We sell household goods and want a folding two-step ladder with a handhold for kitchens and store cupboards.
Customers have little storage space, and many are unsure on their feet, so it must feel steady and take no skill to set up.

1. Volume: 60,000 a year.
2. Load: one person of up to 150 kg, standing anywhere on either tread, including close to one side. Nothing may take a permanent set at 1.5 times that load. It is to be tested to EN 14183.
3. Reach: the upper tread is at least 500 mm above the floor, reached in two equal rises.
4. Foot room: the upper tread is at least 280 mm wide and 200 mm deep, the lower one at least 280 by 120 mm.
5. Handhold: at least 400 mm above the upper tread, able to take a steadying pull of 300 N forward or back.
6. Open size: at most 500 mm wide, 750 mm deep and 1,200 mm high.
7. Stored size: it slides into a gap 70 mm wide, 500 mm deep and 1,300 mm high, leaning or hung.
8. Mass: at most 5 kg, so that it can be carried in one hand.
9. Handling: one person opens and folds it without tools, with no more than 50 N of hand force. No tread or leg can be left unset while the rest is set.
10. Security: when open, it doesn't fold if a tread is knocked from below. When folded, it stays shut while it is carried.
11. Floors: tile and wood indoors, sometimes wet. It must not mark them, and it must still carry its load if the floor gives no grip.
12. Sideways: it stays square under a 150 N sideways push at the upper tread.

---

**What the ladder has to survive**

The climber is 150 kg × 9.8 = 1,470 N. Three cases set the sizes: a sole beside one side of a tread, a climber at the platform's rear, and a floor without grip, where only the ladder's own links stop the feet from spreading. A sole 100 mm wide against one side puts about 85 per cent of the weight on that side.

**Getting deep treads into a 70 mm gap**

1. *The treads turn.* A tread fixed to rails that lean 17.5° would be 200 × cos 17.5° = 191 mm thick across the folded ladder at the smallest allowed depth. So both treads pivot on the front rails and turn 72.5° into their plane.

2. *Flat tubes, 38 x 20 mm.* Folded, two 20 mm tubes lie 12 mm apart, and the feet add 3.5 mm on each side: 59 mm. With that gap and those feet, a round tube could be at most 25 mm. At 25 x 2.3 mm it has as much metal but a section modulus of about 850 mm³, against about 1,100 for the flat one. Flat sides also seat the brackets and crossbars.

**One motion for treads and legs**

3. *A linkage, not separate stays.* Stays with their own locks can be left unlocked. Instead, a tie link on each side joins the treads. Its end holes are 294 mm apart, like the tread pivots, so the treads stay parallel. A spreader runs from the tie link's middle to the rear leg. Six bodies and seven pivots per side leave one motion, so nothing can be left behind.

4. *The spreaders hold the feet on a slippery floor.* With the climber over the upper crossbar, the rear feet carry 867 N. Moments about the hinge give (867 × 379 − 1,470 × 117) / 317 = 494 N of spreader pull, of which the loaded side takes about 420 N. That is 45 MPa in the 12 x 2 mm spreader beside its hole. It bends the tie link to about 250 MPa where its swelling ends, or 375 at 1.5 times, too much for S355. So the link is S420MC steel, 14 x 3 mm, swelling to 18 mm at its middle.

**Where the platform's rear comes down**

5. *On the rear frame.* A stop within the front rails would have a lever of at most 35 mm, half the folded thickness: 1,470 × 200 / 35 = 8,400 N. Instead the platform lands on the rear frame's upper crossbar, 203 mm behind its pivots. A climber at the very edge then puts 1,470 × 234 / 203 = 1,700 N there. The step has no such support; its rear hangs from the tie links.

6. *Saddles at the crossbar's ends.* Glass-filled nylon saddles take the landing next to the legs, so the crossbar hardly bends.

7. *Steel side plates, 2.5 x 23 mm.* With 1,470 N at mid-span on one platform plate, the plate beside its lug sees 735 × 83 / 220 = 277 MPa, or 416 at 1.5 times. That is too much for 6063-T6 and for S355, so the plates are S420MC. The decks screwed between them share the load.

8. *Pivot rods, 9 mm with a 5 mm bore, in C45.* The side plate's middle is 14 mm from the rail's inner wall: 1,470 × 14 / 64.8 = 318 MPa, or 477 at 1.5 times, with all the weight on one side. The 85 per cent that a sole puts there gives 405, against about 500. The bore is also the tapping size for M6.

**Steadiness and grip**

9. *Knee braces.* At 150 N sideways, each rear leg's foot takes 75 N at 225 mm below the lower crossbar. The brace lies 53 mm from that corner, so it carries 75 × 225 / 53 = about 320 N. A 12 x 2 mm strip with a 113 mm diagonal buckles at about 1,300 N.

10. *Handrail, 30 x 1 mm tube.* If one rail took all 300 N, 296 mm above the hinge, it would see about 90 MPa at the bracket's rivet hole.

**Staying open, staying shut**

11. *An acetal catch* under the platform springs in below the crossbar's lip. A finger lifts its lever to fold the ladder.

12. *A clip on each saddle* snaps round the platform's pivot bush when folded. The pivots themselves turn freely.

**Making 60,000 a year**

- Rails and legs: one 6005A-T6 extrusion, with wide walls of 1.6 mm and narrow ones of 1.4, sawn, drilled in a jig and anodised. The alloy is harder to extrude this thin than 6063.
- Crossbars: one open-backed extrusion with screw ports, so its die needs no closed void.
- Decks: ribbed extrusions with screw ports. The platform is three interlocking strips, so no die is wider than the step's 145 mm.
- Plates, links, braces and brackets: punched steel, powder coated; holes allow for the coat.
- Saddles and hinge heads: PA6-GF30. Handrail corners: PP. Feet: TPU of 80 Shore A with grooved soles. Catch: acetal. Pivot bushes: PA6. Screw caps: TPE. All are moulded, with draft.
- Shoulder rivets and spreader collars: cold headed, zinc plated.
- Pivot rods: drawn tube, sawn, tapped at both ends and zinc plated. Handrail: stock 6063-T6 tube, sawn, drilled and anodised.
- Bought: blind rivets of 4 and 4.8 mm, tapping screws, M6 button head screws with a locking patch, hinge rivets, washers and spacers.

**Order of assembly**

1. Screw the side plates to the step deck and to the platform strips, with the catch already riveted in.
2. Rivet the corners into the handrail.
3. Drop a washer into the slot on the rivet's side of each upturned hinge head and push the leg onto it. Rivet head, saddle, collar and spreader to each loose leg.
4. In a squaring jig, screw the crossbars between the legs; add caps, braces and rear feet.
5. Join the treads with the tie links.
6. Push the rods through the treads; add bushes and rails, and drive the rod screws.
7. Fit the handrail, hinge brackets and front feet.
8. Hang the rear frame with two hinge rivets, and join the spreaders to the tie links with two shoulder rivets.

**Check against the brief**

1. Volume: the processes chosen suit 60,000 a year; the pace of assembly, with 68 screws and rivets per ladder, is to be worked out.
2. Load: **missed** at the treads' rear walls, both at the rated load and at 1.5 times it (see the trade-offs); the saddles' pads are to be tested. The side plates, tie links, spreaders, pivot rods and legs meet both by calculation. The front rails, crossbars, brackets, rivets and the rest of the decks have no sum here and need one before release. The tie rivets come first: with a climber at the step's rear edge, one can carry 0.85 × 1,470 × 138 / 113 = about 1,530 N. At 1.5 times, with the sole at one edge on a slippery floor, the side plates see an estimated 365 MPa, too much for S355 but within the 420 of S420MC, and the tie links 1.5 × 250 = 375 MPa. With the climber at the platform's very rear, the rear feet carry 1,470 × 408 / 640 = 937 N, not 867. Legs with wide walls of 1.2 mm would then reach about 225 MPa, above the 170 to 215 at which 6063-T6 yields. With walls of 1.6 mm they reach 225 × 900 / 1,100 = 184 MPa, against at least 215 for 6005A-T6. EN 14183 is to be tested.
3. Reach: met, 561 mm, with rises of 281 and 280 mm. These are high steps, the price of this height with two treads, and are to be checked against the standard.
4. Foot room: met, 325 x 240 and 325 x 144 mm.
5. Handhold: height met, 481 mm to its axis. The pull is to be tested at the plastic corners.
6. Open size: met, 438 x 667 x 1,058 mm.
7. Stored size: met, 59 x 438 x 1,161 mm. The rear feet reach 48 mm past the front ones, so it doesn't stand by itself.
8. Mass: about 4.6 kg estimated, 0.3 of it for wide walls of 1.6 mm rather than 1.2 (28 mm² more over 3.7 m); to be weighed. The heavier rear walls, larger pads and latch must fit in the 0.4 kg left.
9. Handling: one motion, met. Force is **missed in part**. Folding takes an estimated 21 N with the ladder lifted, but about 64 N with its feet gripping the floor. Opening by the platform alone takes 50 to 70 N; a tug at the lower crossbar first frees the clips with less. A latch released by a finger must replace the clips. For the buyer: may folding count on the ladder being lifted?
10. Security: to be tested. The clips should hold at least 1.2 / 1.11 = 1.08 times the moment of the ladder's own weight, which the legs' thicker walls raise by up to 11 per cent, but a hard jolt with it lying level could open them, which the latch under 9 must prevent.
11. Floors: grip and marking to be tested; load without grip as under 2.
12. Sideways: braces sufficient by calculation; the whole frame is to be tested.

Other trade-offs to watch:

- The saddle pads may be overstressed at their inner ends near the rated load; the proof load must settle it. The pads need more bearing area, worked out for 1.5 times the load.
- The whole rated load on the last 10 mm of the platform would bring its rear wall to about its yield point, by estimate, and the step's is built alike. Both need a foot thickened upward and a thicker deck above it, worked out likewise; a thicker upright would add little.
- A leg hangs from the hinge head's steel rivet under load, and thin nylon alone could crack behind it. So a steel washer, 13 x 1 mm, backs the rivet. It sits in a slot in the head before that enters the leg, where the blind end can't be reached. First samples are cut open to look for cracks and to see that the washer lies flat.
- The catch's leaf is 26 mm wide, and may yield if forced with nearly 78 N. At 20 mm it would at nearly 60 N, and folding can take 64 N. The width adds strength without more strain, but also three tenths more stiffness; whether the treads' weight still latches it is to be tested.
- A spreader bows when it pushes the legs out, until the leg braces it. The push in opening must be worked out against the 155 N or so at which it buckles; if it is more, the spreader must be thicker.

**Open points**

- The larger saddle pads, the heavier rear walls of both treads and the latch aren't in the model that follows.
- Its release waits for them.
- It also waits for the sums still missing under 2, for that of the spreader's push in opening, and for the buyer's answer on folding, which takes more than 50 N on a gripping floor.

design.py (build123d, millimetres) builds the pieces and their assembly, and ends with product, the parts list, where each made piece names the folder of its shop programs. Its other words: bodies: what moves as one, the first standing still; joins: how the copies of a body hold; joints: a tree, each at 0 in the pose drawn; stops: copies that meet at the end of a range; loops: pins that close a linkage; followers: pushed along until they touch; order: each copy with the way it comes from, and how far; show: about six seconds of the product at work; limbs: a latch, tab or flap that bends as part of its piece; carries: the load of its use; yearly: how many are made in a year; spec: the ratings, loads, sizes and flows of such a product; turn: leaves its place by turning. Part 1 of 2:

FILE: design.py
"""Slim folding two-step aluminium ladder, standing open. The climber comes from +x; the right side is +y."""
from functools import cache
from math import cos, radians, sin, tan

from build123d import *


LEFT, RIGHT = SIDES = (-1, 1)

# Rails and legs: one flat tube. Stations are measured along the tube from the floor.
TUBE_W, TUBE_D, TUBE_R = 38, 20, 2
FACE_WALL, SIDE_WALL = 1.6, 1.4
LINE_PITCH, LINE_W, LINE_DEEP = 13, 1.2, 0.3  # two grooves along each narrow side
TRACK = 392  # between the middles of the rails
INSIDE = (TRACK - TUBE_W) / 2
RAIL_LEAN, LEG_LEAN = -17.5, 26
STEP_AT, PITCH = 286, 294
PLATFORM_AT = STEP_AT + PITCH
HINGE_AT, HINGE_OUT = 798, 12  # the pin stands off the rail's back, in the plane of the leg's front
HANDRAIL_AT, HANDRAIL_BACK = 1094, 3
LOWER_BAR_AT = 241
SPREADER_AT = 266  # the legs then fold parallel to the rails

# Handrail and plugs
HANDRAIL_D, HANDRAIL_WALL = 30, 1
CORNER_L, CORNER_SEAT, CORNER_RIVET = 46, 7, 30
HEAD_H, HEAD_RIVET, KNUCKLE_R = 21, 33, 7
BACKING_D, BACKING_PLAY = 13, 0.1  # the washer behind the hinge head's rivet
PLUG_L, PLUG_PLAY, SPIGOT_L, MOULD_WALL, DRAFT, CORE_DRAFT = 33, 0.15, 20, 2.5, 0.6, 1
RIB_R, RIB_L, RIB_PITCH, RIB_CRUSH = 1, 3, 22, 0.03
CAP_W, CAP_L, CAP_T = 11, 13, 1
CAP_HOLE, CAP_STEM, CAP_BEAD = 10, 3.5, 0.4

# Hinge bracket and knee brace
BRACKET_W, BRACKET_UP, BRACKET_DOWN, BRACKET_RIM, BRACKET_T, BRACKET_BEND = 30, 10, 34, 8, 1.5, 1.5
BRACKET_RIVETS = (0, -24)
BRACE_W, BRACE_T, BRACE_BEND, BRACE_END_R = 12, 2, 3, 3
BRACE_RISE, BRACE_REACH, BRACE_LEG_TAB, BRACE_BAR_TAB = 96, 63, 58, 46
BRACE_LEG_RIVETS = (29, 48)
BRACE_BAR_RIVETS = (14, 34)

# Crossbars: the top is level, the underside square to the leg
BAR_D, BAR_UP, BAR_DOWN, BAR_SCREW = 10, 16.5, 16, 12
BAR_WALL, BAR_VOID, BAR_PORT, BAR_LIP = 1.4, 9.2, 3.8, 3  # the back is open under a lip, which the catch hooks

# Saddles on the ends of the upper crossbar
SADDLE_T, SADDLE_L, SADDLE_SKIRT, SADDLE_RIVET, SADDLE_DRAFT = 2, 17, 3, 25, 0.5
CLIP_FROM, CLIP_IN, CLIP_OUT, CLIP_T = -1, 4, 1.5, 3.5  # the clip's width lies in and out from the flange's face, 2 clear of the tie link
CLIP_FOOT, CLIP_THROAT, CLIP_RISE, CLIP_WAIST = 30, 3.5, 5.8, 2.8  # it rises from above the rivet's head, and tapers for an even strain
CLIP_BITE, CLIP_EDGE, CLIP_HEEL, CLIP_PRESS, CLIP_SWING = 4.4, 0.3, 2, 0.5, 7
CLIP_NOSE, CLIP_RAMP, CHAMFER_L, CHAMFER_W = 13, 15, 6, 1.5  # the nose leads in under the bush, and between tie link and rail

# Treads: sizes run rearward and downward from the pivot
DECK_H, DECK_NOSE, STEP_L, PLATFORM_L, SEAMS = 16, 6.5, 138, 234, (80, 160)
GRIP_PITCH, GRIP_H = 4, 0.45
STEP_WALL, PLATFORM_WALL, DECK_PORT, TONGUE, SEAM_GAP = 1.3, 1.2, 3.3, 3, 0.3
WEB_FOOT, TAIL_FOOT, HEAVY_WALL = 9, 12, 2  # for 150 kg on one sole; the rear walls' feet and the middle strip's wide bay are heavy
STEP_SCREWS, PLATFORM_SCREWS = (35, 69, 101), (35, 69, 91, 149, 171)  # each into a web
TAIL_IN, TAIL_DOWN = 3.5, 6.5  # the screw into a deck's rear wall
PLATE_T, PLATE_BEND, PLATE_NOSE, PLATE_TAIL, PLATE_UP, PLATE_DOWN = 2.5, 2.5, 8, 4, 10, 13
LIP_W, LIP_L = 12, 12  # the lip under the nose
LUG_FROM, LUG_TO, LUG_DOWN, SPARE_HOLE = 83, 121, 20, 91

# Links and pivots
TIE_ARM, TIE_DROP, TIE_W, TIE_T, SPREADER_W, SPREADER_T = 113, 13, 14, 3, 12, 2
TIE_EAR, TIE_EAR_L = 4, 56  # the tie link swells forward where the spreader pulls on it
WASHER_D, WASHER_BORE, WASHER_T, SPACER_T = 12, 7.2, 1, 3
PIN_D, PIN_HOLE, JOURNAL_D, JOURNAL_HOLE = 5, 5.3, 7, 7.3
JOURNAL_HEAD, HEAD_CROWN, TAIL_D, TAIL_H = 11, 1.5, 7.5, 1.2
TAIL_BORE, END_PLAY = 3.5, 0.5  # a journal is longer than what turns on it, coat included
COLLAR_D, COLLAR_L, COLLAR_EDGE = 14, 3, 0.3  # the spreader's pivot on the leg
ROD_D, ROD_WALL, ROD_HOLE, ROD_THREAD = 9, 2, 9.1, 19
BUSH_D, BUSH_PLAY = 12, 0.25
JOURNAL_L = SPREADER_T + END_PLAY
SPREADER_Y = INSIDE - COLLAR_L - SPREADER_T  # inner faces, from the middle of the ladder
TIE_Y = SPREADER_Y - SPACER_T - TIE_T
TREAD_Y = TIE_Y - WASHER_T  # outer face of a side plate
DECK_Y = TREAD_Y - PLATE_T
ROD_Y = INSIDE + TUBE_W - SIDE_WALL
TIE_RIVET = WASHER_T + TIE_T + END_PLAY, PLATE_T  # length of the shoulder, and what the tail grips
MIDDLE_RIVET = SPACER_T + SPREADER_T + END_PLAY, TIE_T

# Fasteners: ISO 15977 and 15979 blind rivets, ISO 7049 tapping screws, ISO 7380 button head screws
RIVET_D, RIVET_HOLE, RIVET_GRIP, BIG_RIVET_D, BIG_RIVET_HOLE = 4, 4.1, 4, 4.8, 4.9
COAT_ROOM = 0.2  # punched holes are larger, for the powder coat
DECK_SCREW, DECK_SCREW_HOLE, BAR_SCREW_SIZE, BAR_SCREW_HOLE = (4.2, 16), 4.7, (4.8, 19), 5.2
ROD_SCREW, ROD_SCREW_HOLE = (6, 16), 6.2
SINK_D, SINK_H, SINK_RIM = 7.8, 1.4, 0.3
FOOT_SEAT = TUBE_W / 2 - SIDE_WALL + RIVET_GRIP

# Catch inside the platform's rear edge
CATCH_W, CATCH_WALL, CATCH_SWING, CATCH_RIVET, CATCH_RIVET_UP = 26, 2.5, 15, 5.5, 0.5
PAD_T, PAD_UP, PAD_DOWN, LEAF_T, LEAF_L, LEVER_L, LEVER_DIP = RIVET_GRIP - PLATFORM_WALL, 6, 3, 1.5, 24, 24, 2
BARB_BITE, BARB_PLAY, BARB_ROOM, BARB_H = 7.2, 2, 2.5, 4.5  # under a climber the crossbar gives 3 of the bite

# Feet
FOOT_W, FOOT_D, SOLE, FOOT_RIVET = 45, 27, 5, 15
FOOT_H = {RAIL_LEAN: 35, LEG_LEAN: 42}

# Where the frames and pivots lie
RAIL = Rot(0, RAIL_LEAN, 0)
STEP, PLATFORM = (Pos((RAIL * Pos(0, 0, at)).position) for at in (STEP_AT, PLATFORM_AT))
HINGE = (RAIL * Pos(-TUBE_D / 2 - HINGE_OUT, 0, HINGE_AT)).position
LEG_L = HINGE.Z / cos(radians(LEG_LEAN)) + TUBE_D / 2 * tan(radians(LEG_LEAN))
LEG = Pos(HINGE) * Rot(0, LEG_LEAN, 0) * Pos(-TUBE_D / 2, 0, -LEG_L)
LAND_AT = INSIDE - SADDLE_T - TREAD_Y
LANDING = SADDLE_T - LAND_AT * tan(radians(SADDLE_DRAFT))  # the pad's height under a side plate
UPPER_BAR_AT = (PLATFORM.position.Z - PLATE_DOWN - LANDING) / cos(radians(LEG_LEAN)) - BAR_UP
UPPER_BAR = LEG * Pos(0, 0, UPPER_BAR_AT)
BAR_TOP, BAR_EDGE = ((UPPER_BAR * Pos(x, 0, z)).position - PLATFORM.position for x, z in ((0, BAR_UP), (-BAR_D / 2, BAR_LIP)))
CLIP_AT = TUBE_D + HINGE_OUT, PLATFORM_AT + LEG_L - HINGE_AT - UPPER_BAR_AT  # the platform's pivot from the upper crossbar, when folded
CLIP_TOP = CLIP_AT[1] - BUSH_D / 2 + CLIP_PRESS
TIE_LOW, TIE_TOP = (tread.position - Vector(TIE_ARM, 0, TIE_DROP) for tread in (STEP, PLATFORM))
TIE_MID = (TIE_LOW + TIE_TOP) / 2 + (RAIL * Pos(TIE_EAR, 0)).position
SPREADER_END = (LEG * Pos(0, 0, SPREADER_AT)).position
SPREADER_L = (TIE_MID - SPREADER_END).length
BAR_SCREWS = [bar + way * BAR_SCREW for bar in (LOWER_BAR_AT, UPPER_BAR_AT) for way in (-1, 1)]
BRACE_AT = LOWER_BAR_AT - BAR_DOWN
CATCH = PLATFORM * Pos(BAR_EDGE.X, 0)
PAD_X = PLATFORM_WALL - PLATFORM_L - BAR_EDGE.X  # the rear wall's inner face, from the leaf
LEAF_ROOT = PAD_UP - CATCH_WALL
FOLD = 90 + RAIL_LEAN

# Holes, and the length and screws of the side plates
TIE_HOLES = [(0, 0, JOURNAL_HOLE), (PITCH / 2, TIE_EAR, PIN_HOLE), (PITCH, 0, JOURNAL_HOLE)]
SPREADER_HOLES = [(at, 0, JOURNAL_HOLE) for at in (0, SPREADER_L)]
HANDRAIL_HOLES = [(-HANDRAIL_D / 2, side * (TRACK - CORNER_L - SPIGOT_L) / 2, 0) for side in SIDES]  # riveted from behind
BRACE_BAR_HOLES = [side * (INSIDE - BRACE_REACH - at) for side in SIDES for at in BRACE_BAR_RIVETS]
CATCH_HOLES = [(-PLATFORM_L, side * CATCH_RIVET, CATCH_RIVET_UP) for side in SIDES]
STEP_PORTS = [*((-at, 0) for at in STEP_SCREWS), (TAIL_IN - STEP_L, -TAIL_DOWN)]
PLATFORM_PORTS = [*((-at, 0) for at in PLATFORM_SCREWS), (TAIL_IN - PLATFORM_L, -TAIL_DOWN)]
STEP_PLATE = STEP_L + PLATE_TAIL, STEP_PORTS, STEP_PORTS[-2:]
PLATFORM_PLATE = PLATFORM_L + PLATE_TAIL, PLATFORM_PORTS, []
LIP_ROOT = PLATE_T + PLATE_BEND - PLATE_DOWN


def floor(lean):
    """The floor as a leaning tube sees it."""
    return Plane.XY.rotated((0, -lean, 0))


def facing(at, way):
    """The place of a fastener whose head looks this way."""
    return Plane(at, z_dir=way).location


def tube_section():
    with BuildSketch() as section:
        RectangleRounded(TUBE_D, TUBE_W, TUBE_R)
        RectangleRounded(TUBE_D - 2 * FACE_WALL, TUBE_W - 2 * SIDE_WALL, TUBE_R - FACE_WALL, mode=Mode.SUBTRACT)
        with GridLocations(LINE_PITCH, TUBE_W, 2, 2):
            Rectangle(LINE_W, 2 * LINE_DEEP, mode=Mode.SUBTRACT)
    return section.face()


def side_hole(side, station, d, depth=2 * SIDE_WALL):
    """A hole in a tube's narrow side: its mouth, the way that this looks, diameter and depth."""
    return (0, side * TUBE_W / 2, station), (0, side, 0), d, depth


def rail_holes(side):
    return [
        *(side_hole(-side, at, ROD_HOLE, 6) for at in (STEP_AT, PLATFORM_AT)),
        *(side_hole(side, at, ROD_SCREW_HOLE, 4) for at in (STEP_AT, PLATFORM_AT)),
        side_hole(side, HANDRAIL_AT - CORNER_RIVET, RIVET_HOLE),
        side_hole(-side, FOOT_H[RAIL_LEAN] - FOOT_RIVET, RIVET_HOLE),
        *(((-TUBE_D / 2, 0, HINGE_AT + at), (-1, 0, 0), BIG_RIVET_HOLE, 4) for at in BRACKET_RIVETS),
    ]


def leg_holes(side):
    riveted = FOOT_H[LEG_LEAN] - FOOT_RIVET, UPPER_BAR_AT + SADDLE_RIVET, *(BRACE_AT - BRACE_RISE - at for at in BRACE_LEG_RIVETS)
    return [
        *(side_hole(side, at, CAP_HOLE, 6) for at in BAR_SCREWS),
        *(side_hole(-side, at, BAR_SCREW_HOLE) for at in BAR_SCREWS),
        *(side_hole(-side, at, RIVET_HOLE) for at in riveted),
        *(side_hole(-side, at, BIG_RIVET_HOLE) for at in (SPREADER_AT, LEG_L - HEAD_RIVET)),
    ]


def make_tube(top, lean, holes):
    """Its lower end is mitred to stand flat in the foot."""
    with BuildPart() as tube:
        extrude(tube_section(), top, dir=(0, 0, 1))
        split(bisect_by=floor(lean).offset(SOLE))
        for at, way, d, depth in holes:
            with Locations(facing(at, way)):
                Hole(d / 2, depth)
    return tube.part


def make_front_rail(side):
    return make_tube(HANDRAIL_AT - CORNER_SEAT, RAIL_LEAN, rail_holes(side))


def make_rear_leg(side):
    return make_tube(LEG_L - HEAD_H, LEG_LEAN, leg_holes(side))


def make_handrail():
    with BuildPart() as handrail:
        with BuildSketch(Plane.XZ):
            Circle(HANDRAIL_D / 2)
            Circle(HANDRAIL_D / 2 - HANDRAIL_WALL, mode=Mode.SUBTRACT)
        extrude(amount=(TRACK - CORNER_L) / 2, both=True)
        with Locations([facing(at, (-1, 0, 0)) for at in HANDRAIL_HOLES]):
            Hole(RIVET_HOLE / 2, RIVET_GRIP)
    return handrail.part


def plug(seat):
    """What goes down into a tube, from a seat so far below the origin. Four crush ribs take up its play at the tube's mouth."""
    with BuildPart() as body:
        with BuildSketch(Plane.XY.offset(-seat)):
            RectangleRounded(TUBE_D - 2 * (FACE_WALL + PLUG_PLAY), TUBE_W - 2 * (SIDE_WALL + PLUG_PLAY), 1.5)
        extrude(amount=-PLUG_L, taper=DRAFT)
        with BuildSketch(Plane.XY.offset(-seat)):
            with GridLocations(TUBE_D - 2 * (FACE_WALL + RIB_R - RIB_CRUSH), RIB_PITCH, 2, 2):
                Circle(RIB_R)
        extrude(amount=-RIB_L)
    return body.part


def plug_hollow(seat, rivet, roof):
    """The room in a plug; its wall takes the rivet's blind end."""
    wall = RIVET_GRIP - (seat + PLUG_L - rivet) * tan(radians(DRAFT))
    with BuildPart() as hollow:
        with BuildSketch(Plane.XY.offset(-seat - PLUG_L)):
            RectangleRounded(TUBE_D - 2 * wall, TUBE_W - 2 * wall, 1.5)
        extrude(amount=seat + PLUG_L - roof, taper=DRAFT)
    return hollow.part


def make_corner(side):
    """The handrail's axis is y; the rail seats in a notch under the barrel."""
    r, bore = HANDRAIL_D / 2, HANDRAIL_D / 2 - HANDRAIL_WALL - MOULD_WALL
    with BuildPart() as corner:
        with BuildSketch():
            with BuildLine():
                spigot = r - HANDRAIL_WALL - PLUG_PLAY
                Polyline((0, CORNER_L / 2), (0, -CORNER_L / 2 - SPIGOT_L), (spigot - 0.5, -CORNER_L / 2 - SPIGOT_L), (spigot, -CORNER_L / 2 - SPIGOT_L + 2),
                         (spigot, -CORNER_L / 2), (r, -CORNER_L / 2), (r, CORNER_L / 2 - 1.2))
                TangentArc((0, CORNER_L / 2), (r, CORNER_L / 2 - 1.2), tangent=(1, 0))
            make_face()
        revolve(axis=Axis.Y)
        with BuildSketch(Plane.XY.offset(-CORNER_SEAT)):
            Rectangle(2 * HANDRAIL_D, TUBE_W + 2 * PLUG_PLAY)
        extrude(amount=-r, taper=-DRAFT, mode=Mode.SUBTRACT)
        with BuildSketch(Plane.XZ.offset(CORNER_L / 2 + SPIGOT_L)):
            Circle(bore)
        extrude(amount=-SPIGOT_L - 1, taper=CORE_DRAFT, mode=Mode.SUBTRACT)
        with BuildSketch(Plane.XZ.offset(CORNER_L / 2)):
            Circle(bore - 0.5)
            split(bisect_by=Plane.XZ.offset(CORNER_SEAT - MOULD_WALL), keep=Keep.BOTTOM)
        extrude(amount=3 - CORNER_L, taper=CORE_DRAFT, mode=Mode.SUBTRACT)
        with Locations((HANDRAIL_BACK, 0, 0)):
            add(plug(CORNER_SEAT))
            add(plug_hollow(CORNER_SEAT, CORNER_RIVET, CORNER_SEAT), mode=Mode.SUBTRACT)
        with Locations(facing((HANDRAIL_BACK, TUBE_W / 2, -CORNER_RIVET), (0, 1, 0)), facing((-r, -(CORNER_L + SPIGOT_L) / 2, 0), (-1, 0, 0))):
            Hole(RIVET_HOLE / 2, 2 * RIVET_GRIP)
    return corner.part if side == RIGHT else mirror(corner.part, Plane.XZ)


def head_notch():
    """The room between the hinge head's cheeks, for the bracket's ears."""
    with BuildPart() as notch:
        with BuildSketch(Plane.XY.offset(-KNUCKLE_R - 2)):
            with Locations((TUBE_D / 2 - KNUCKLE_R - 1.5, 0)):
                Rectangle(TUBE_D, BRACKET_W + 0.6, align=(Align.MIN, Align.CENTER))
        extrude(amount=HEAD_H, taper=-DRAFT)
    return notch.part


def make_hinge_head():
    """The origin is on the leg's axis, level with the pin. Under a climber the leg hangs from it, by a large steel rivet."""
    half = TUBE_D / 2
    with BuildPart() as head:
        with BuildSketch(Plane.XZ):
            Polygon((-half - 0.5, 0), (-half - 0.2, -HEAD_H), (half + 0.2, -HEAD_H), (half + 0.5, 0), (half - 2, KNUCKLE_R - 0.3), align=None)
            with Locations((half, 0)):
                Circle(KNUCKLE_R)
                Circle(PIN_HOLE / 2, mode=Mode.SUBTRACT)
        extrude(amount=TUBE_W / 2, both=True)
        add(head_notch(), mode=Mode.SUBTRACT)
        add(plug(HEAD_H))
        add(plug_hollow(HEAD_H, HEAD_RIVET, KNUCKLE_R + 2 + MOULD_WALL), mode=Mode.SUBTRACT)
        slot_y, slot_top = TUBE_W / 2 - RIVET_GRIP - (WASHER_T + BACKING_PLAY) / 2, BACKING_D / 2 + BACKING_PLAY - HEAD_RIVET
        with Locations([(0, side * slot_y, slot_top) for side in SIDES]):  # open downward, for the washer behind the rivet
            Box(BACKING_D + 2 * BACKING_PLAY, WASHER_T + BACKING_PLAY, PLUG_L, align=(Align.CENTER, Align.CENTER, Align.MAX), mode=Mode.SUBTRACT)
        with BuildSketch(Plane.XY.offset(-HEAD_H)):
            with Locations((-3.3, 0)):  # cored out behind the notch
                RectangleRounded(4.6, TUBE_W - 2 * RIVET_GRIP - 0.4, 1.5)
        extrude(amount=HEAD_H - 0.5, taper=DRAFT, mode=Mode.SUBTRACT)
        with Locations(facing((0, 0, -HEAD_RIVET), (0, 1, 0))):
            Hole(BIG_RIVET_HOLE / 2)
    return head.part


def bracket_side():
    """A flange of the hinge bracket with its ear; x runs along the rail, y away from its back."""
    with BuildSketch() as flange:
        with Locations((-BRACKET_DOWN, 0)):
            Rectangle(BRACKET_DOWN + BRACKET_UP, BRACKET_RIM, align=Align.MIN)
        Rectangle(2 * KNUCKLE_R, HINGE_OUT, align=(Align.CENTER, Align.MIN))
        fillet(flange.vertices().filter_by_position(Axis.Y, BRACKET_RIM, BRACKET_RIM), 1)
        with Locations((0, HINGE_OUT)):
            Circle(KNUCKLE_R)
            Circle(PIN_HOLE / 2, mode=Mode.SUBTRACT)
    return flange.face()


def make_hinge_bracket():
    """A channel along x with its back on z = 0."""
    with BuildPart() as bracket:
        with BuildSketch(Plane.YZ):
            RectangleRounded(BRACKET_W, 4 * HINGE_OUT, BRACKET_BEND + BRACKET_T, align=(Align.CENTER, Align.MIN))
            offset(amount=-BRACKET_T, mode=Mode.SUBTRACT)
        extrude(amount=BRACKET_DOWN, both=True)
        extrude(Plane.XZ * bracket_side(), BRACKET_W, both=True, mode=Mode.INTERSECT)
        with Locations([(at, 0) for at in BRACKET_RIVETS]):
            Hole((BIG_RIVET_HOLE + COAT_ROOM) / 2)
    return bracket.part


def bar_outline():
    """x is forward and y up the leg."""
    half, slope = BAR_D / 2, tan(radians(LEG_LEAN))
    with BuildSketch() as outline:
        Polygon((-half, -BAR_DOWN), (half, -BAR_DOWN), (half, BAR_UP + half * slope), (-half, BAR_UP - half * slope), align=None)
        fillet(outline.vertices(), 1.5)
    return outline.face()


def bar_section():
    with BuildSketch() as section:
        add(bar_outline())
        RectangleRounded(BAR_D - 2 * BAR_WALL, 2 * BAR_VOID, 0.5, mode=Mode.SUBTRACT)
        with Locations((0, BAR_LIP)):
            Rectangle(BAR_D, BAR_LIP + BAR_VOID, align=Align.MAX, mode=Mode.SUBTRACT)
        fillet(section.vertices().filter_by_position(Axis.Y, BAR_LIP, BAR_LIP), 0.4)
        Rectangle(BAR_PORT / 2, 2 * BAR_SCREW, mode=Mode.SUBTRACT)
        with Locations((0, -BAR_SCREW), (0, BAR_SCREW)):
            Circle(BAR_PORT / 2, mode=Mode.SUBTRACT)
    return section.face()

def make_upper_crossbar():
    with BuildPart() as bar:
        extrude(Plane.XZ * bar_section(), INSIDE, both=True)
    return bar.part


def make_lower_crossbar():
    with BuildPart() as bar:
        extrude(Plane.XZ * bar_section(), INSIDE, both=True)
        with Locations([(0, y, -BAR_DOWN) for y in BRACE_BAR_HOLES]):
            Hole(RIVET_HOLE / 2, BAR_DOWN)
    return bar.part


def clip_section():
    """A springy finger, whose cradle takes the platform's pivot bush when the ladder is folded.
    Its root is level with the steep barb, so that a pull on the barb doesn't bend it open."""
    x, r, back, foot = CLIP_AT[0], BUSH_D / 2, -TUBE_D / 2, CLIP_FOOT - CLIP_TOP
    ledge, waist, crest, nose = CLIP_FROM + CLIP_THROAT + 0.5, x - r - 1, x + r + 1, x + CLIP_NOSE
    with BuildSketch() as clip:
        with Locations((0, CLIP_TOP)):
            Polygon((back, 0), (back, foot), (ledge, foot), (ledge, foot + 1), (CLIP_FROM, foot + 1), (CLIP_FROM, 0),  # post
                    (waist, CLIP_HEEL - CLIP_WAIST), (x - 2, -CLIP_T), (crest, -CLIP_T), (nose, -1),  # underside
                    (nose, CLIP_BITE - (nose - crest) * tan(radians(CLIP_RAMP))), (crest, CLIP_BITE), (x, CLIP_BITE),  # ramp and barb
                    (x, CLIP_HEEL), (x - r, CLIP_HEEL), (0, CLIP_RISE), align=None)
        fillet([v for v in clip.vertices() if round(v.X, 1) in (CLIP_FROM, 0, waist)], CLIP_THROAT)
        fillet(clip.vertices().group_by(Axis.X)[-1], 1.5)
        with Locations((x, CLIP_TOP + r)):
            Circle(r, mode=Mode.SUBTRACT)
        fillet(clip.vertices().sort_by_distance((x + r, CLIP_TOP + CLIP_BITE))[0], CLIP_EDGE)
    return clip.face()

def saddle_seat():
    """The room for the crossbar: a flat land under the platform's side plate and web, and draft from there to the leg."""
    with BuildPart() as seat:
        land = Plane.XZ.offset(LAND_AT) * bar_outline()
        extrude(land, SADDLE_L - LAND_AT, dir=(0, -1, 0))
        extrude(land, LAND_AT + SADDLE_T, dir=(0, 1, 0), taper=-SADDLE_DRAFT)
    return seat.part


def make_saddle(side):
    """Riveted to the leg, it locates the upper crossbar's end. The platform lands on its pad, and its clip holds the folded ladder shut."""
    back, front, low = -TUBE_D / 2, BAR_D / 2 + SADDLE_SKIRT, BAR_SCREW - SADDLE_SKIRT
    with BuildSketch() as pad:
        offset(bar_outline(), SADDLE_T)
        with Locations(Pos(0, BAR_UP) * Rot(0, 0, LEG_LEAN) * Pos(0, -SADDLE_SKIRT)):
            Rectangle(TUBE_D, TUBE_D, align=(Align.CENTER, Align.MIN), mode=Mode.INTERSECT)
    with BuildSketch() as flange:
        Polygon((back, low), (front, low), (front, SADDLE_RIVET), (BAR_D / 2, CLIP_FOOT + 1), (CLIP_FROM - 1, CLIP_FOOT + 1), (back, CLIP_TOP - 1), align=None)
        fillet(flange.vertices(), 1)
        with Locations((0, SADDLE_RIVET)):
            Circle(RIVET_HOLE / 2, mode=Mode.SUBTRACT)
    with BuildPart() as saddle:
        extrude(Plane.XZ * flange.face(), SADDLE_T, dir=(0, 1, 0))
        extrude(Plane.XZ * pad.face(), SADDLE_L, dir=(0, -1, 0), taper=SADDLE_DRAFT)
        add(saddle_seat(), mode=Mode.SUBTRACT)
        extrude(Plane.XZ * clip_section(), CLIP_IN, dir=(0, -1, 0), taper=SADDLE_DRAFT)
        extrude(Plane.XZ * clip_section(), CLIP_OUT, dir=(0, 1, 0))
        with BuildSketch(), Locations((CLIP_AT[0] + CLIP_NOSE, CLIP_OUT), (CLIP_AT[0] + CLIP_NOSE, -CLIP_IN)):  # a chamfer on each side of the nose
            Polygon((-CHAMFER_L, 0), (0, -CHAMFER_W), (CHAMFER_L, 0), (0, CHAMFER_W), align=None)
        extrude(amount=CLIP_TOP + CLIP_BITE, mode=Mode.SUBTRACT)
    return saddle.part if side == RIGHT else mirror(saddle.part, Plane.XZ)


def make_screw_cap():
    """It closes the hole that a crossbar screw is driven through; its bead snaps in behind the leg's wall."""
    r = CAP_HOLE / 2
    with BuildPart() as cap:
        with BuildSketch():
            RectangleRounded(CAP_W, CAP_L, 1)
        extrude(amount=CAP_T, taper=5)
        with BuildSketch(Plane.XZ):
            Polygon((r - CAP_T - 0.2, 0), (r - CAP_T, -CAP_STEM), (r - 0.3, -CAP_STEM), (r + CAP_BEAD, -SIDE_WALL - CAP_BEAD), (r, -SIDE_WALL), (r, 0), align=None)
        revolve(axis=Axis.Z)
    return cap.part


def make_knee_brace():
    """The origin is the corner between leg and crossbar; the crossbar runs along +y."""
    mid = BRACE_T / 2
    with BuildPart() as brace:
        with BuildSketch(Plane.YZ):
            with BuildLine():
                FilletPolyline((mid, -BRACE_RISE - BRACE_LEG_TAB), (mid, -BRACE_RISE), (BRACE_REACH, -mid), (BRACE_REACH + BRACE_BAR_TAB, -mid), radius=BRACE_BEND + mid)
            trace(line_width=BRACE_T)
        extrude(amount=BRACE_W / 2, both=True)
        fillet(brace.edges().filter_by(Axis.Y).group_by(Axis.Z)[0] + brace.edges().filter_by(Axis.Z).group_by(Axis.Y)[-1], BRACE_END_R)
        with Locations([facing((0, 0, -BRACE_RISE - at), (0, 1, 0)) for at in BRACE_LEG_RIVETS] + [Pos(0, BRACE_REACH + at) for at in BRACE_BAR_RIVETS]):
            Hole((RIVET_HOLE + COAT_ROOM) / 2, 2 * BRACE_T)
    return brace.part


def deck_sections(length, wall, ports, webs, bay=(), seams=()):
    """The strips of a ribbed deck from nose to tail; x is forward from the pivot, y up."""
    top, low = DECK_H / 2 - GRIP_H, -DECK_H / 2
    under = top - wall
    with BuildSketch() as deck:
        with Locations((DECK_NOSE, top)):
            Rectangle(DECK_NOSE + length, top - low, align=Align.MAX)
        fillet(deck.vertices().group_by(Axis.Y)[-1], 2.5)
        with Locations((DECK_NOSE - wall, under)):
            RectangleRounded(DECK_NOSE + length - 2 * wall, 2 * DECK_H, 1, align=Align.MAX, mode=Mode.SUBTRACT)
        with Locations([(-at, top) for at in range(-GRIP_PITCH // 2, length - GRIP_PITCH, GRIP_PITCH)]):
            Polygon((-GRIP_PITCH / 2, 0), (GRIP_PITCH / 2, 0), (0, GRIP_H), align=None)  # serration across the tread
        if bay:
            with Locations((-bay[0], top)):
                Rectangle(bay[1] - bay[0], HEAVY_WALL, align=Align.MAX)
        for at in webs:
            with Locations((-at, -PLATE_DOWN)):
                Rectangle(wall, top + PLATE_DOWN, align=(Align.CENTER, Align.MIN))
                RectangleRounded(WEB_FOOT, HEAVY_WALL if at in bay else wall, 0.4, align=(Align.CENTER, Align.MIN))
        with Locations((-length, -PLATE_DOWN)):  # the rear wall is a web too
            RectangleRounded(wall, PLATE_DOWN, 0.4, align=Align.MIN)
            RectangleRounded(TAIL_FOOT, HEAVY_WALL, 0.4, align=Align.MIN)
        with Locations(ports):
            Circle(DECK_PORT / 2 + 1.4)
            Circle(DECK_PORT / 2, mode=Mode.SUBTRACT)
            Rectangle(DECK_PORT, DECK_PORT / 2, align=(Align.MIN, Align.CENTER), mode=Mode.SUBTRACT)
        seat = ROD_HOLE / 2 + 0.1  # the pivot rod lies under a ridge, between the nose and a web
        with Locations((-seat, low)):
            Rectangle(wall, top - low, align=(Align.MAX, Align.MIN))
        with Locations((0, seat)):
            Rectangle(wall, top - seat, align=(Align.CENTER, Align.MIN))
        for at in seams:  # each strip's tongue lies in the groove of the one before it
            groove = wall + 2 * SEAM_GAP
            with Locations((-at, under)):
                with Locations((TONGUE + wall, 0)):
                    Rectangle(TONGUE + wall, groove + wall, align=Align.MAX)
                Rectangle(TONGUE, groove, align=(Align.MIN, Align.MAX), mode=Mode.SUBTRACT)
                Rectangle(SEAM_GAP, DECK_H, align=(Align.MAX, Align.CENTER), mode=Mode.SUBTRACT)
                Polygon((-SEAM_GAP - wall, 0), (-SEAM_GAP - wall, -SEAM_GAP - wall), (TONGUE - SEAM_GAP, -SEAM_GAP - wall),
                        (TONGUE - SEAM_GAP, -SEAM_GAP), (-SEAM_GAP, -SEAM_GAP), (-SEAM_GAP, 0), align=None)
    return deck.faces().sort_by(Axis.X, reverse=True)


def step_section():
    return deck_sections(STEP_L, STEP_WALL, STEP_PORTS, STEP_SCREWS)[0]


@cache
def platform_sections():
    """The web over the crossbar has no screws: its ends land on the saddles."""
    return deck_sections(PLATFORM_L, PLATFORM_WALL, PLATFORM_PORTS, (*PLATFORM_SCREWS, -BAR_TOP.X), PLATFORM_SCREWS[2:4], SEAMS)


def make_deck(section):
    with BuildPart() as deck:
        extrude(Plane.XZ * section, DECK_Y, both=True)
    return deck.part


def make_rear_strip():
    with BuildPart() as strip:
        add(make_deck(platform_sections()[-1]))
        with Locations([facing(at, (-1, 0, 0)) for at in CATCH_HOLES]):
            Hole(RIVET_HOLE / 2, RIVET_GRIP)
    return strip.part


def plate_web(length, screws):
    """The upright face of a side plate, down to where its lip starts to bend."""
    with BuildSketch() as web:
        with Locations((PLATE_NOSE, PLATE_UP)):
            Rectangle(PLATE_NOSE + length, PLATE_UP + PLATE_DOWN, align=Align.MAX)
        with Locations((-LUG_FROM, 0)):
            Rectangle(LUG_TO - LUG_FROM, LUG_DOWN, align=Align.MAX)
        fillet(web.vertices(), PLATE_T)
        with Locations((PLATE_NOSE, LIP_ROOT)):
            Rectangle(LIP_L, LUG_DOWN, align=Align.MAX, mode=Mode.SUBTRACT)
        with Locations((PLATE_NOSE - LIP_L - PLATE_T / 2, -PLATE_DOWN)):
            SlotCenterToCenter(2 * (PLATE_DOWN + LIP_ROOT), PLATE_T, rotation=90, mode=Mode.SUBTRACT)  # bend relief
        Circle((ROD_HOLE + COAT_ROOM) / 2, mode=Mode.SUBTRACT)
        with Locations(screws):
            Circle(DECK_SCREW_HOLE / 2, mode=Mode.SUBTRACT)
        with Locations((-TIE_ARM, -TIE_DROP), (-SPARE_HOLE, -TIE_DROP)):
            Circle(PIN_HOLE / 2, mode=Mode.SUBTRACT)
    return web.face()


def make_side_plate(length, screws, sunk, side):
    """Its outer face is y = 0, and a lip turns in under the deck's nose. The platform's plates land on the saddles."""
    with BuildPart() as plate:
        extrude(Plane.XZ * plate_web(length, screws), PLATE_T, dir=(0, -1, 0))
        with BuildSketch(Plane.YZ.offset(PLATE_NOSE)):
            with Locations((0, -PLATE_DOWN)):
                RectangleRounded(2 * LIP_W, 2 * LIP_W, PLATE_BEND + PLATE_T, align=(Align.MAX, Align.MIN))
            offset(amount=-PLATE_T, mode=Mode.SUBTRACT)
            with Locations((0, LIP_ROOT)):
                Rectangle(LIP_W, LIP_W, align=Align.MAX, mode=Mode.INTERSECT)
        extrude(amount=-LIP_L)
        for x, z in sunk:
            with Locations(facing((x, 0, z), (0, 1, 0))):
                CounterSinkHole(DECK_SCREW_HOLE / 2, SINK_D / 2, PLATE_T, 90)
    return plate.part if side == RIGHT else mirror(plate.part, Plane.XZ)


def link_face(width, holes):
    """Along x; a hole that lies off the centre line has an ear."""
    length = holes[-1][0]
    with BuildSketch() as link:
        with Locations((length / 2, 0)):
            SlotCenterToCenter(length, width)
        for x, y, d in holes:
            if y:
                with BuildLine():
                    ThreePointArc((x - TIE_EAR_L / 2, width / 2), (x, y + width / 2), (x + TIE_EAR_L / 2, width / 2))
                    Line((x + TIE_EAR_L / 2, width / 2), (x - TIE_EAR_L / 2, width / 2))
                make_face()
            with Locations((x, y)):
                Circle(d / 2, mode=Mode.SUBTRACT)
    return link.face()


def make_tie_link():
    with BuildPart() as link:
        extrude(link_face(TIE_W, TIE_HOLES), TIE_T / 2, both=True)
    return link.part


def make_spreader():
    with BuildPart() as link:
        extrude(link_face(SPREADER_W, SPREADER_HOLES), SPREADER_T / 2, both=True)
    return link.part


def hook_section():
    """The leaf hangs plumb over the crossbar's lip, so that a pull on the platform doesn't bend it open."""
    half, bar = LEAF_T / 2, LEAF_ROOT - LEAF_L
    heel, seat = -BARB_ROOM - CATCH_WALL, BAR_EDGE.Z - BARB_PLAY
    with BuildSketch() as hook:
        Polygon((PAD_X, PAD_UP), (PAD_X, -PAD_DOWN), (PAD_X + PAD_T, -PAD_DOWN), (PAD_X + PAD_T, LEAF_ROOT), (-half, LEAF_ROOT), (-half, bar),  # pad, shelf and leaf
                (heel, bar), (-LEVER_L, bar - LEVER_DIP), (-LEVER_L, bar - LEVER_DIP - CATCH_WALL), (heel, bar - CATCH_WALL),  # lever
                (heel, seat - CATCH_WALL), (BARB_BITE - BARB_H, seat - BARB_H), (BARB_BITE, seat - 0.7), (BARB_BITE, seat + 0.3), (-BARB_ROOM, seat - 0.3),  # barb
                (-BARB_ROOM, bar - 4), (half, bar - 1), (half, PAD_UP), align=None)
        fillet(hook.vertices(), 0.5)
    return hook.face()


def make_catch():
    """A springy hook, riveted inside the platform's rear wall. Pressing its lever up against that wall draws the barb out of the crossbar."""
    with BuildPart() as catch:
        extrude(Plane.XZ * hook_section(), CATCH_W / 2, taper=0.5, both=True)
        with BuildSketch(Plane.XZ):  # a gusset under the shelf
            Polygon((PAD_X + 1, PAD_UP - 1), (PAD_X + 1, 1 - PAD_DOWN), (PAD_X + PAD_T, 1 - PAD_DOWN), (-1, PAD_UP - 1), align=None)
        extrude(amount=1, both=True)
        with Locations([facing((PAD_X, y, z), (-1, 0, 0)) for _, y, z in CATCH_HOLES]):
            Hole(RIVET_HOLE / 2, PAD_T + 1)
    return catch.part


def make_foot(lean, side):
    """A boot along its tube's axis, with a level, grooved sole and a rivet seat on the inner side."""
    rim = Plane.XY.offset(FOOT_H[lean])
    with BuildPart() as socket:
        with BuildSketch(rim):
            RectangleRounded(TUBE_D + 0.3, TUBE_W + 0.3, TUBE_R)
        extrude(amount=-FOOT_H[lean], taper=DRAFT)
        split(bisect_by=floor(lean).offset(SOLE))
    with BuildPart() as foot:
        with BuildSketch(rim):
            RectangleRounded(FOOT_D, FOOT_W, 3)
        extrude(amount=-FOOT_H[lean] - TUBE_D / 2, taper=1.5)
        split(bisect_by=floor(lean))
        add(socket.part, mode=Mode.SUBTRACT)
        with Locations(floor(lean)), GridLocations(6, 0, 3, 1):
            Box(1.8, FOOT_W, 1.8, rotation=(0, 45, 0), mode=Mode.SUBTRACT)
        with Locations(facing((0, -side * FOOT_SEAT, FOOT_H[lean] - FOOT_RIVET), (0, -side, 0))):
            CounterBoreHole(RIVET_HOLE / 2, RIVET_D + 0.5, 0, RIVET_GRIP)
    return foot.part


def make_pivot_rod():
    # A drawn steel tube through the tread's nose and the rails' inner walls; a screw clamps each end to the outer wall
    with BuildPart() as rod:
        with BuildSketch():
            Circle(ROD_D / 2)
            Circle(ROD_D / 2 - ROD_WALL, mode=Mode.SUBTRACT)
        extrude(amount=ROD_Y, both=True)
        with Locations([facing((0, 0, side * ROD_Y), (0, 0, side)) for side in SIDES]):
            Hole(ROD_SCREW[0] / 2, ROD_THREAD)
    return rod.part


def make_pivot_bush():
    """It spaces a tread from its rail; the folded tie link stops against it."""
    with BuildPart() as bush:
        with BuildSketch():
            Circle(BUSH_D / 2)
        extrude(amount=INSIDE - TREAD_Y - 2 * BUSH_PLAY, taper=DRAFT)
        with BuildSketch():
            Circle(ROD_D / 2 + 0.2)
        extrude(amount=INSIDE - TREAD_Y, taper=DRAFT, mode=Mode.SUBTRACT)
    return bush.part


def make_spreader_collar():
    """A blind rivet clamps its wide flange to the leg, and the spreader turns on its journal, under the rivet's head."""
    with BuildPart() as collar:
        with BuildSketch():
            Circle(COLLAR_D / 2)
        extrude(amount=COLLAR_L)
        with BuildSketch():
            Circle(JOURNAL_D / 2)
        extrude(amount=-JOURNAL_L)
        chamfer(collar.edges().filter_by(GeomType.CIRCLE).group_by(SortBy.RADIUS)[-1], COLLAR_EDGE)
        Hole(BIG_RIVET_HOLE / 2)
    return collar.part


def make_washer(d, bore, thickness):
    with BuildPart() as washer:
        with BuildSketch():
            Circle(d / 2)
            Circle(bore / 2, mode=Mode.SUBTRACT)
        extrude(amount=thickness)
    return washer.part


def shoulder_rivet_section(shoulder, grip):
    """Half of it, as set: a link turns on the shoulder, and the hollow tail is rolled over the sheet that the shoulder seats on."""
    under = -shoulder - grip
    with BuildSketch() as section:
        with BuildLine():
            Polyline((0, HEAD_CROWN), (0, under), (TAIL_BORE / 2, under), (TAIL_BORE / 2, under - TAIL_H), (TAIL_D / 2, under - TAIL_H), (TAIL_D / 2, under), (PIN_D / 2, under),
                     (PIN_D / 2, -shoulder), (JOURNAL_D / 2, -shoulder), (JOURNAL_D / 2, 0), (JOURNAL_HEAD / 2, 0), (JOURNAL_HEAD / 2, HEAD_CROWN / 2))
            TangentArc((0, HEAD_CROWN), (JOURNAL_HEAD / 2, HEAD_CROWN / 2), tangent=(1, 0))
        make_face()
        fillet(section.vertices().group_by(Axis.Y)[0], 0.8)
    return section.face()


def make_shoulder_rivet(shoulder, grip):
    with BuildPart() as rivet:
        revolve(Plane.XZ * shoulder_rivet_section(shoulder, grip), Axis.Z)
    return rivet.part


def make_rivet(d, grip, head, crown, tail, tail_h, bore=0):
    """Any rivet as set: a domed head on z = 0 and a swollen tail under the grip. A bore shows in the head of a blind one."""
    with BuildPart() as rivet:
        with BuildSketch(Plane.XZ):
            with BuildLine():
                Polyline((0, crown), (0, -grip - tail_h), (0.4 * tail, -grip - tail_h), (tail / 2, -grip - tail_h / 2), (tail / 2, -grip), (d / 2, -grip), (d / 2, 0), (head / 2, 0), (head / 2, crown / 4))
                TangentArc((0, crown), (head / 2, crown / 4), tangent=(1, 0))
            make_face()
        revolve(axis=Axis.Z)
        if bore:
            with Locations((0, 0, crown)):
                Hole(bore / 2, crown)
    return rivet.part


def make_blind_rivet(d, grip):
    return make_rivet(d, grip, 2.1 * d, 0.42 * d, 1.45 * d, 1.4 * d, bore=0.6 * d)


def make_hinge_rivet():
    return make_rivet(PIN_D, TUBE_W + WASHER_T, 9, HEAD_CROWN, TAIL_D, TAIL_H)


def make_button_screw(d, length):
    with BuildPart() as screw:
        with BuildSketch(Plane.XZ):
            with BuildLine():
                Polyline((0.35 * d, 0.55 * d), (0, 0.55 * d), (0, -length), (0.4 * d, -length), (d / 2, 0.1 * d - length), (d / 2, 0), (0.875 * d, 0), (0.875 * d, 0.08 * d))
                RadiusArc((0.35 * d, 0.55 * d), (0.875 * d, 0.08 * d), d)
            make_face()
        revolve(axis=Axis.Z)
        with BuildSketch(Plane.XY.offset(0.55 * d)):
            RegularPolygon(d / 3, 6, major_radius=False)
        extrude(amount=-0.35 * d, mode=Mode.SUBTRACT)
    return screw.part


def make_screw(d, length):
    """A pan-head tapping screw with a cross recess."""
    with BuildPart() as screw:
        with BuildSketch(Plane.XZ):
            Polygon((0, -length), (0.1 * d, -length), (d / 2, 0.8 * d - length), (d / 2, 0), (0.95 * d, 0), (0.95 * d, 0.48 * d), (0.63 * d, 0.83 * d), (0, 0.83 * d), align=None)
        revolve(axis=Axis.Z)
        with BuildSketch(Plane.XY.offset(0.83 * d)), PolarLocations(0, 2, angular_range=180):
            Rectangle(d, d / 5)
        extrude(amount=-d / 2, mode=Mode.SUBTRACT)
    return screw.part


def make_sunk_screw(d, length):
    """A tapping screw whose countersunk head is undercut for sheet; z = 0 is the sheet's face."""
    with BuildPart() as screw:
        with BuildSketch(Plane.XZ):
            Polygon((0, SINK_RIM - length), (0.1 * d, SINK_RIM - length), (d / 2, 0.8 * d - length), (d / 2, -SINK_H),
                    (SINK_D / 2 - SINK_H, -SINK_H), (SINK_D / 2, 0), (SINK_D / 2, SINK_RIM), (0, SINK_RIM), align=None)
        revolve(axis=Axis.Z)
        with BuildSketch(Plane.XY.offset(SINK_RIM)), PolarLocations(0, 2, angular_range=180):
            Rectangle(d, d / 5)
        extrude(amount=-SINK_H, mode=Mode.SUBTRACT)
    return screw.part


def on_side(point, side, y):
    return point + Vector(0, side * y, 0)


def across(point, side, y):
    """On the axis of a pivot at y from the middle, looking outward."""
    return facing(on_side(point, side, y), (0, side, 0))


def between(start, end, side, y):
    """The place of a link whose middle plane lies at y."""
    return Plane(on_side(start, side, y), x_dir=end - start, z_dir=(0, 1, 0)).location


if __name__ == "__main__":
    rail, leg = ({side: frame * Pos(0, side * TRACK / 2) for side in SIDES} for frame in (RAIL, LEG))
    grip = RAIL * Pos(-HANDRAIL_BACK, 0, HANDRAIL_AT)
    brace = {side: LEG * Pos(0, side * INSIDE, BRACE_AT) * Rot(0, 0, 90 + 90 * side) for side in SIDES}
    bracket = [rail[side] * Plane((-TUBE_D / 2, 0, HINGE_AT), x_dir=(0, 0, 1), z_dir=(-1, 0, 0)).location for side in SIDES]

    pivots = STEP.position, PLATFORM.position
    strips = platform_sections()
    hinge_head, hinge_bracket, knee_brace, cap = make_hinge_head(), make_hinge_bracket(), make_knee_brace(), make_screw_cap()
    tie_link, spreader, rod, bush, collar = make_tie_link(), make_spreader(), make_pivot_rod(), make_pivot_bush(), make_spreader_collar()
    deck_screw, sunk_screw, bar_screw = make_screw(*DECK_SCREW), make_sunk_screw(*DECK_SCREW), make_screw(*BAR_SCREW_SIZE)
    rod_screw = make_button_screw(*ROD_SCREW)
    washer, spacer, hinge_washer = make_washer(WASHER_D, WASHER_BORE, WASHER_T), make_washer(WASHER_D, WASHER_BORE, SPACER_T), make_washer(10, PIN_HOLE, WASHER_T)
    rivet = make_blind_rivet(RIVET_D, RIVET_GRIP)
    brace_rivet = make_blind_rivet(RIVET_D, BRACE_T + SIDE_WALL)
    saddle_rivet = make_blind_rivet(RIVET_D, SADDLE_T + SIDE_WALL)
    bar_rivet = make_blind_rivet(RIVET_D, BRACE_T + BAR_DOWN - BAR_VOID)

    bracket_rivet = make_blind_rivet(BIG_RIVET_D, BRACKET_T + FACE_WALL)
    head_washer = make_washer(BACKING_D, PIN_HOLE, WASHER_T)
    head_rivet = make_blind_rivet(BIG_RIVET_D, RIVET_GRIP + WASHER_T)
    spreader_rivet = make_blind_rivet(BIG_RIVET_D, JOURNAL_L + COLLAR_L + SIDE_WALL)
    tie_rivet, middle_rivet, hinge_rivet = make_shoulder_rivet(*TIE_RIVET), make_shoulder_rivet(*MIDDLE_RIVET), make_hinge_rivet()

    assembly = Compound(children=[
        rail[LEFT] * make_front_rail(LEFT),  # Left rail-1
        rail[RIGHT] * make_front_rail(RIGHT),  # Right rail-1
        grip * make_handrail(),  # Handrail-1
        grip * Pos(0, -TRACK / 2) * make_corner(LEFT),  # Left corner-1
        grip * Pos(0, TRACK / 2) * make_corner(RIGHT),  # Right corner-1
        *[rail[s] * facing((0, s * TUBE_W / 2, HANDRAIL_AT - CORNER_RIVET), (0, s, 0)) * rivet for s in SIDES],  # Corner rivet
        *[grip * facing(at, (-1, 0, 0)) * rivet for at in HANDRAIL_HOLES],  # Handrail rivet
        *[place * hinge_bracket for place in bracket],  # Hinge bracket
        *[place * Pos(at, 0, BRACKET_T) * bracket_rivet for place in bracket for at in BRACKET_RIVETS],  # Bracket rivet
        *[facing(at, (0, -1, 0)) * rod for at in pivots],  # Pivot rod
        *[across(at, s, INSIDE + TUBE_W) * rod_screw for s in SIDES for at in pivots],  # Rod screw
        *[across(at, s, TREAD_Y + BUSH_PLAY) * bush for s in SIDES for at in pivots],  # Pivot bush
        rail[LEFT] * make_foot(RAIL_LEAN, LEFT),  # Left front foot-1
        rail[RIGHT] * make_foot(RAIL_LEAN, RIGHT),  # Right front foot-1
        leg[LEFT] * make_foot(LEG_LEAN, LEFT),  # Left rear foot-1
        leg[RIGHT] * make_foot(LEG_LEAN, RIGHT),  # Right rear foot-1
        *[tube[s] * facing((0, -s * FOOT_SEAT, FOOT_H[lean] - FOOT_RIVET), (0, -s, 0)) * rivet for tube, lean in ((rail, RAIL_LEAN), (leg, LEG_LEAN)) for s in SIDES],  # Foot rivet
        leg[LEFT] * make_rear_leg(LEFT),  # Left leg-1
        leg[RIGHT] * make_rear_leg(RIGHT),  # Right leg-1
        *[leg[s] * Pos(0, 0, LEG_L) * hinge_head for s in SIDES],  # Hinge head
        *[leg[s] * facing((0, -s * (TUBE_W / 2 - RIVET_GRIP), LEG_L - HEAD_RIVET), (0, s, 0)) * head_washer for s in SIDES],  # Head washer
        *[leg[s] * facing((0, -s * TUBE_W / 2, LEG_L - HEAD_RIVET), (0, -s, 0)) * head_rivet for s in SIDES],  # Head rivet
        *[across(HINGE, s, INSIDE + TUBE_W) * hinge_rivet for s in SIDES],  # Hinge rivet
        *[across(HINGE, s, INSIDE - WASHER_T) * hinge_washer for s in SIDES],  # Hinge washer
        UPPER_BAR * make_upper_crossbar(),  # Upper crossbar-1
        UPPER_BAR * Pos(0, SADDLE_T - INSIDE) * make_saddle(LEFT),  # Left saddle-1
        UPPER_BAR * Pos(0, INSIDE - SADDLE_T) * make_saddle(RIGHT),  # Right saddle-1
        *[UPPER_BAR * facing((0, s * (INSIDE - SADDLE_T), SADDLE_RIVET), (0, -s, 0)) * saddle_rivet for s in SIDES],  # Saddle rivet
        LEG * Pos(0, 0, LOWER_BAR_AT) * make_lower_crossbar(),  # Lower crossbar-1
        *[LEG * across(Vector(0, 0, at), s, INSIDE + SIDE_WALL) * bar_screw for s in SIDES for at in BAR_SCREWS],  # Crossbar screw
        *[leg[s] * Pos(0, s * TUBE_W / 2, at) * Rot(-90 * s, 0, 0) * cap for s in SIDES for at in BAR_SCREWS],  # Screw cap
        *[brace[s] * knee_brace for s in SIDES],  # Knee brace
        *[brace[s] * facing((0, BRACE_T, -BRACE_RISE - at), (0, 1, 0)) * brace_rivet for s in SIDES for at in BRACE_LEG_RIVETS],  # Brace rivet
        *[LEG * facing((0, y, BRACE_AT - BRACE_T), (0, 0, -1)) * bar_rivet for y in BRACE_BAR_HOLES],  # Crossbar rivet
        STEP * make_deck(step_section()),  # Step deck-1
        STEP * Pos(0, -TREAD_Y) * make_side_plate(*STEP_PLATE, LEFT),  # Left step plate-1
        STEP * Pos(0, TREAD_Y) * make_side_plate(*STEP_PLATE, RIGHT),  # Right step plate-1
        *[STEP * across(Vector(x, 0, z), s, TREAD_Y) * deck_screw for s in SIDES for x, z in STEP_PORTS[:-2]],  # Step screw
        *[STEP * across(Vector(x, 0, z), s, TREAD_Y) * sunk_screw for s in SIDES for x, z in STEP_PORTS[-2:]],  # Countersunk screw
        PLATFORM * make_deck(strips[0]),  # Front strip-1
        PLATFORM * make_deck(strips[1]),  # Middle strip-1
        PLATFORM * make_rear_strip(),  # Rear strip-1
        PLATFORM * Pos(0, -TREAD_Y) * make_side_plate(*PLATFORM_PLATE, LEFT),  # Left platform plate-1
        PLATFORM * Pos(0, TREAD_Y) * make_side_plate(*PLATFORM_PLATE, RIGHT),  # Right platform plate-1
        *[PLATFORM * across(Vector(x, 0, z), s, TREAD_Y) * deck_screw for s in SIDES for x, z in PLATFORM_PORTS],  # Platform screw
        CATCH * make_catch(),  # Catch-1
        *[PLATFORM * facing(at, (-1, 0, 0)) * rivet for at in CATCH_HOLES],  # Catch rivet
        *[between(TIE_LOW, TIE_TOP, s, TIE_Y + TIE_T / 2) * tie_link for s in SIDES],  # Tie link
        *[between(TIE_MID, SPREADER_END, s, SPREADER_Y + SPREADER_T / 2) * spreader for s in SIDES],  # Spreader
        *[across(at, s, TREAD_Y) * washer for s in SIDES for at in (TIE_LOW, TIE_TOP)],  # Link washer
        *[across(TIE_MID, s, TIE_Y + TIE_T) * spacer for s in SIDES],  # Link spacer
        *[across(at, s, TREAD_Y + TIE_RIVET[0]) * tie_rivet for s in SIDES for at in (TIE_LOW, TIE_TOP)],  # Tie rivet
        *[across(TIE_MID, s, TIE_Y + TIE_T + MIDDLE_RIVET[0]) * middle_rivet for s in SIDES],  # Middle rivet
        *[across(SPREADER_END, s, INSIDE - COLLAR_L) * collar for s in SIDES],  # Spreader collar
        *[across(SPREADER_END, -s, JOURNAL_L + COLLAR_L - INSIDE) * spreader_rivet for s in SIDES],  # Spreader rivet
    ])


def copies(name, *numbers):
    return [f"{name}-{n}" for n in numbers]


def made(material, finish, *names, **more):
    return {name: {"folder": name.lower().replace(" ", "_"), "material": material, "finish": finish, **more} for name in names}


def rivets(what, material, *names):
    return {name: {"bought": what, "material": material, "finish": material, "set": True} for name in names}


def put(*names, way=(0, 0, 1), travel=60):
    return {"put": list(names), "from": list(way), "travel": travel}


def hinge(name, on, moves, at, **more):
    return {"name": name, "type": "hinge", "on": on, "moves": moves, "at": list(at), "axis": [0, 1, 0], **more}


HANDS = ("Left", LEFT), ("Right", RIGHT)
CLIP_ROOT = Vector(CLIP_FROM + CLIP_THROAT, 0, CLIP_TOP + CLIP_RISE / 2)
L, R, BACK = (0, -1, 0), (0, 1, 0), (-1, 0, 0)
UP_RAIL, UP_LEG = (Vector(sin(radians(lean)), 0, cos(radians(lean))) for lean in (RAIL_LEAN, LEG_LEAN))
BEHIND_RAIL, AHEAD_OF_LEG = UP_RAIL.cross(Vector(R)), UP_LEG.cross(Vector(L))

product = {
    "name": "Folding two-step ladder",
    "yearly": 60000,
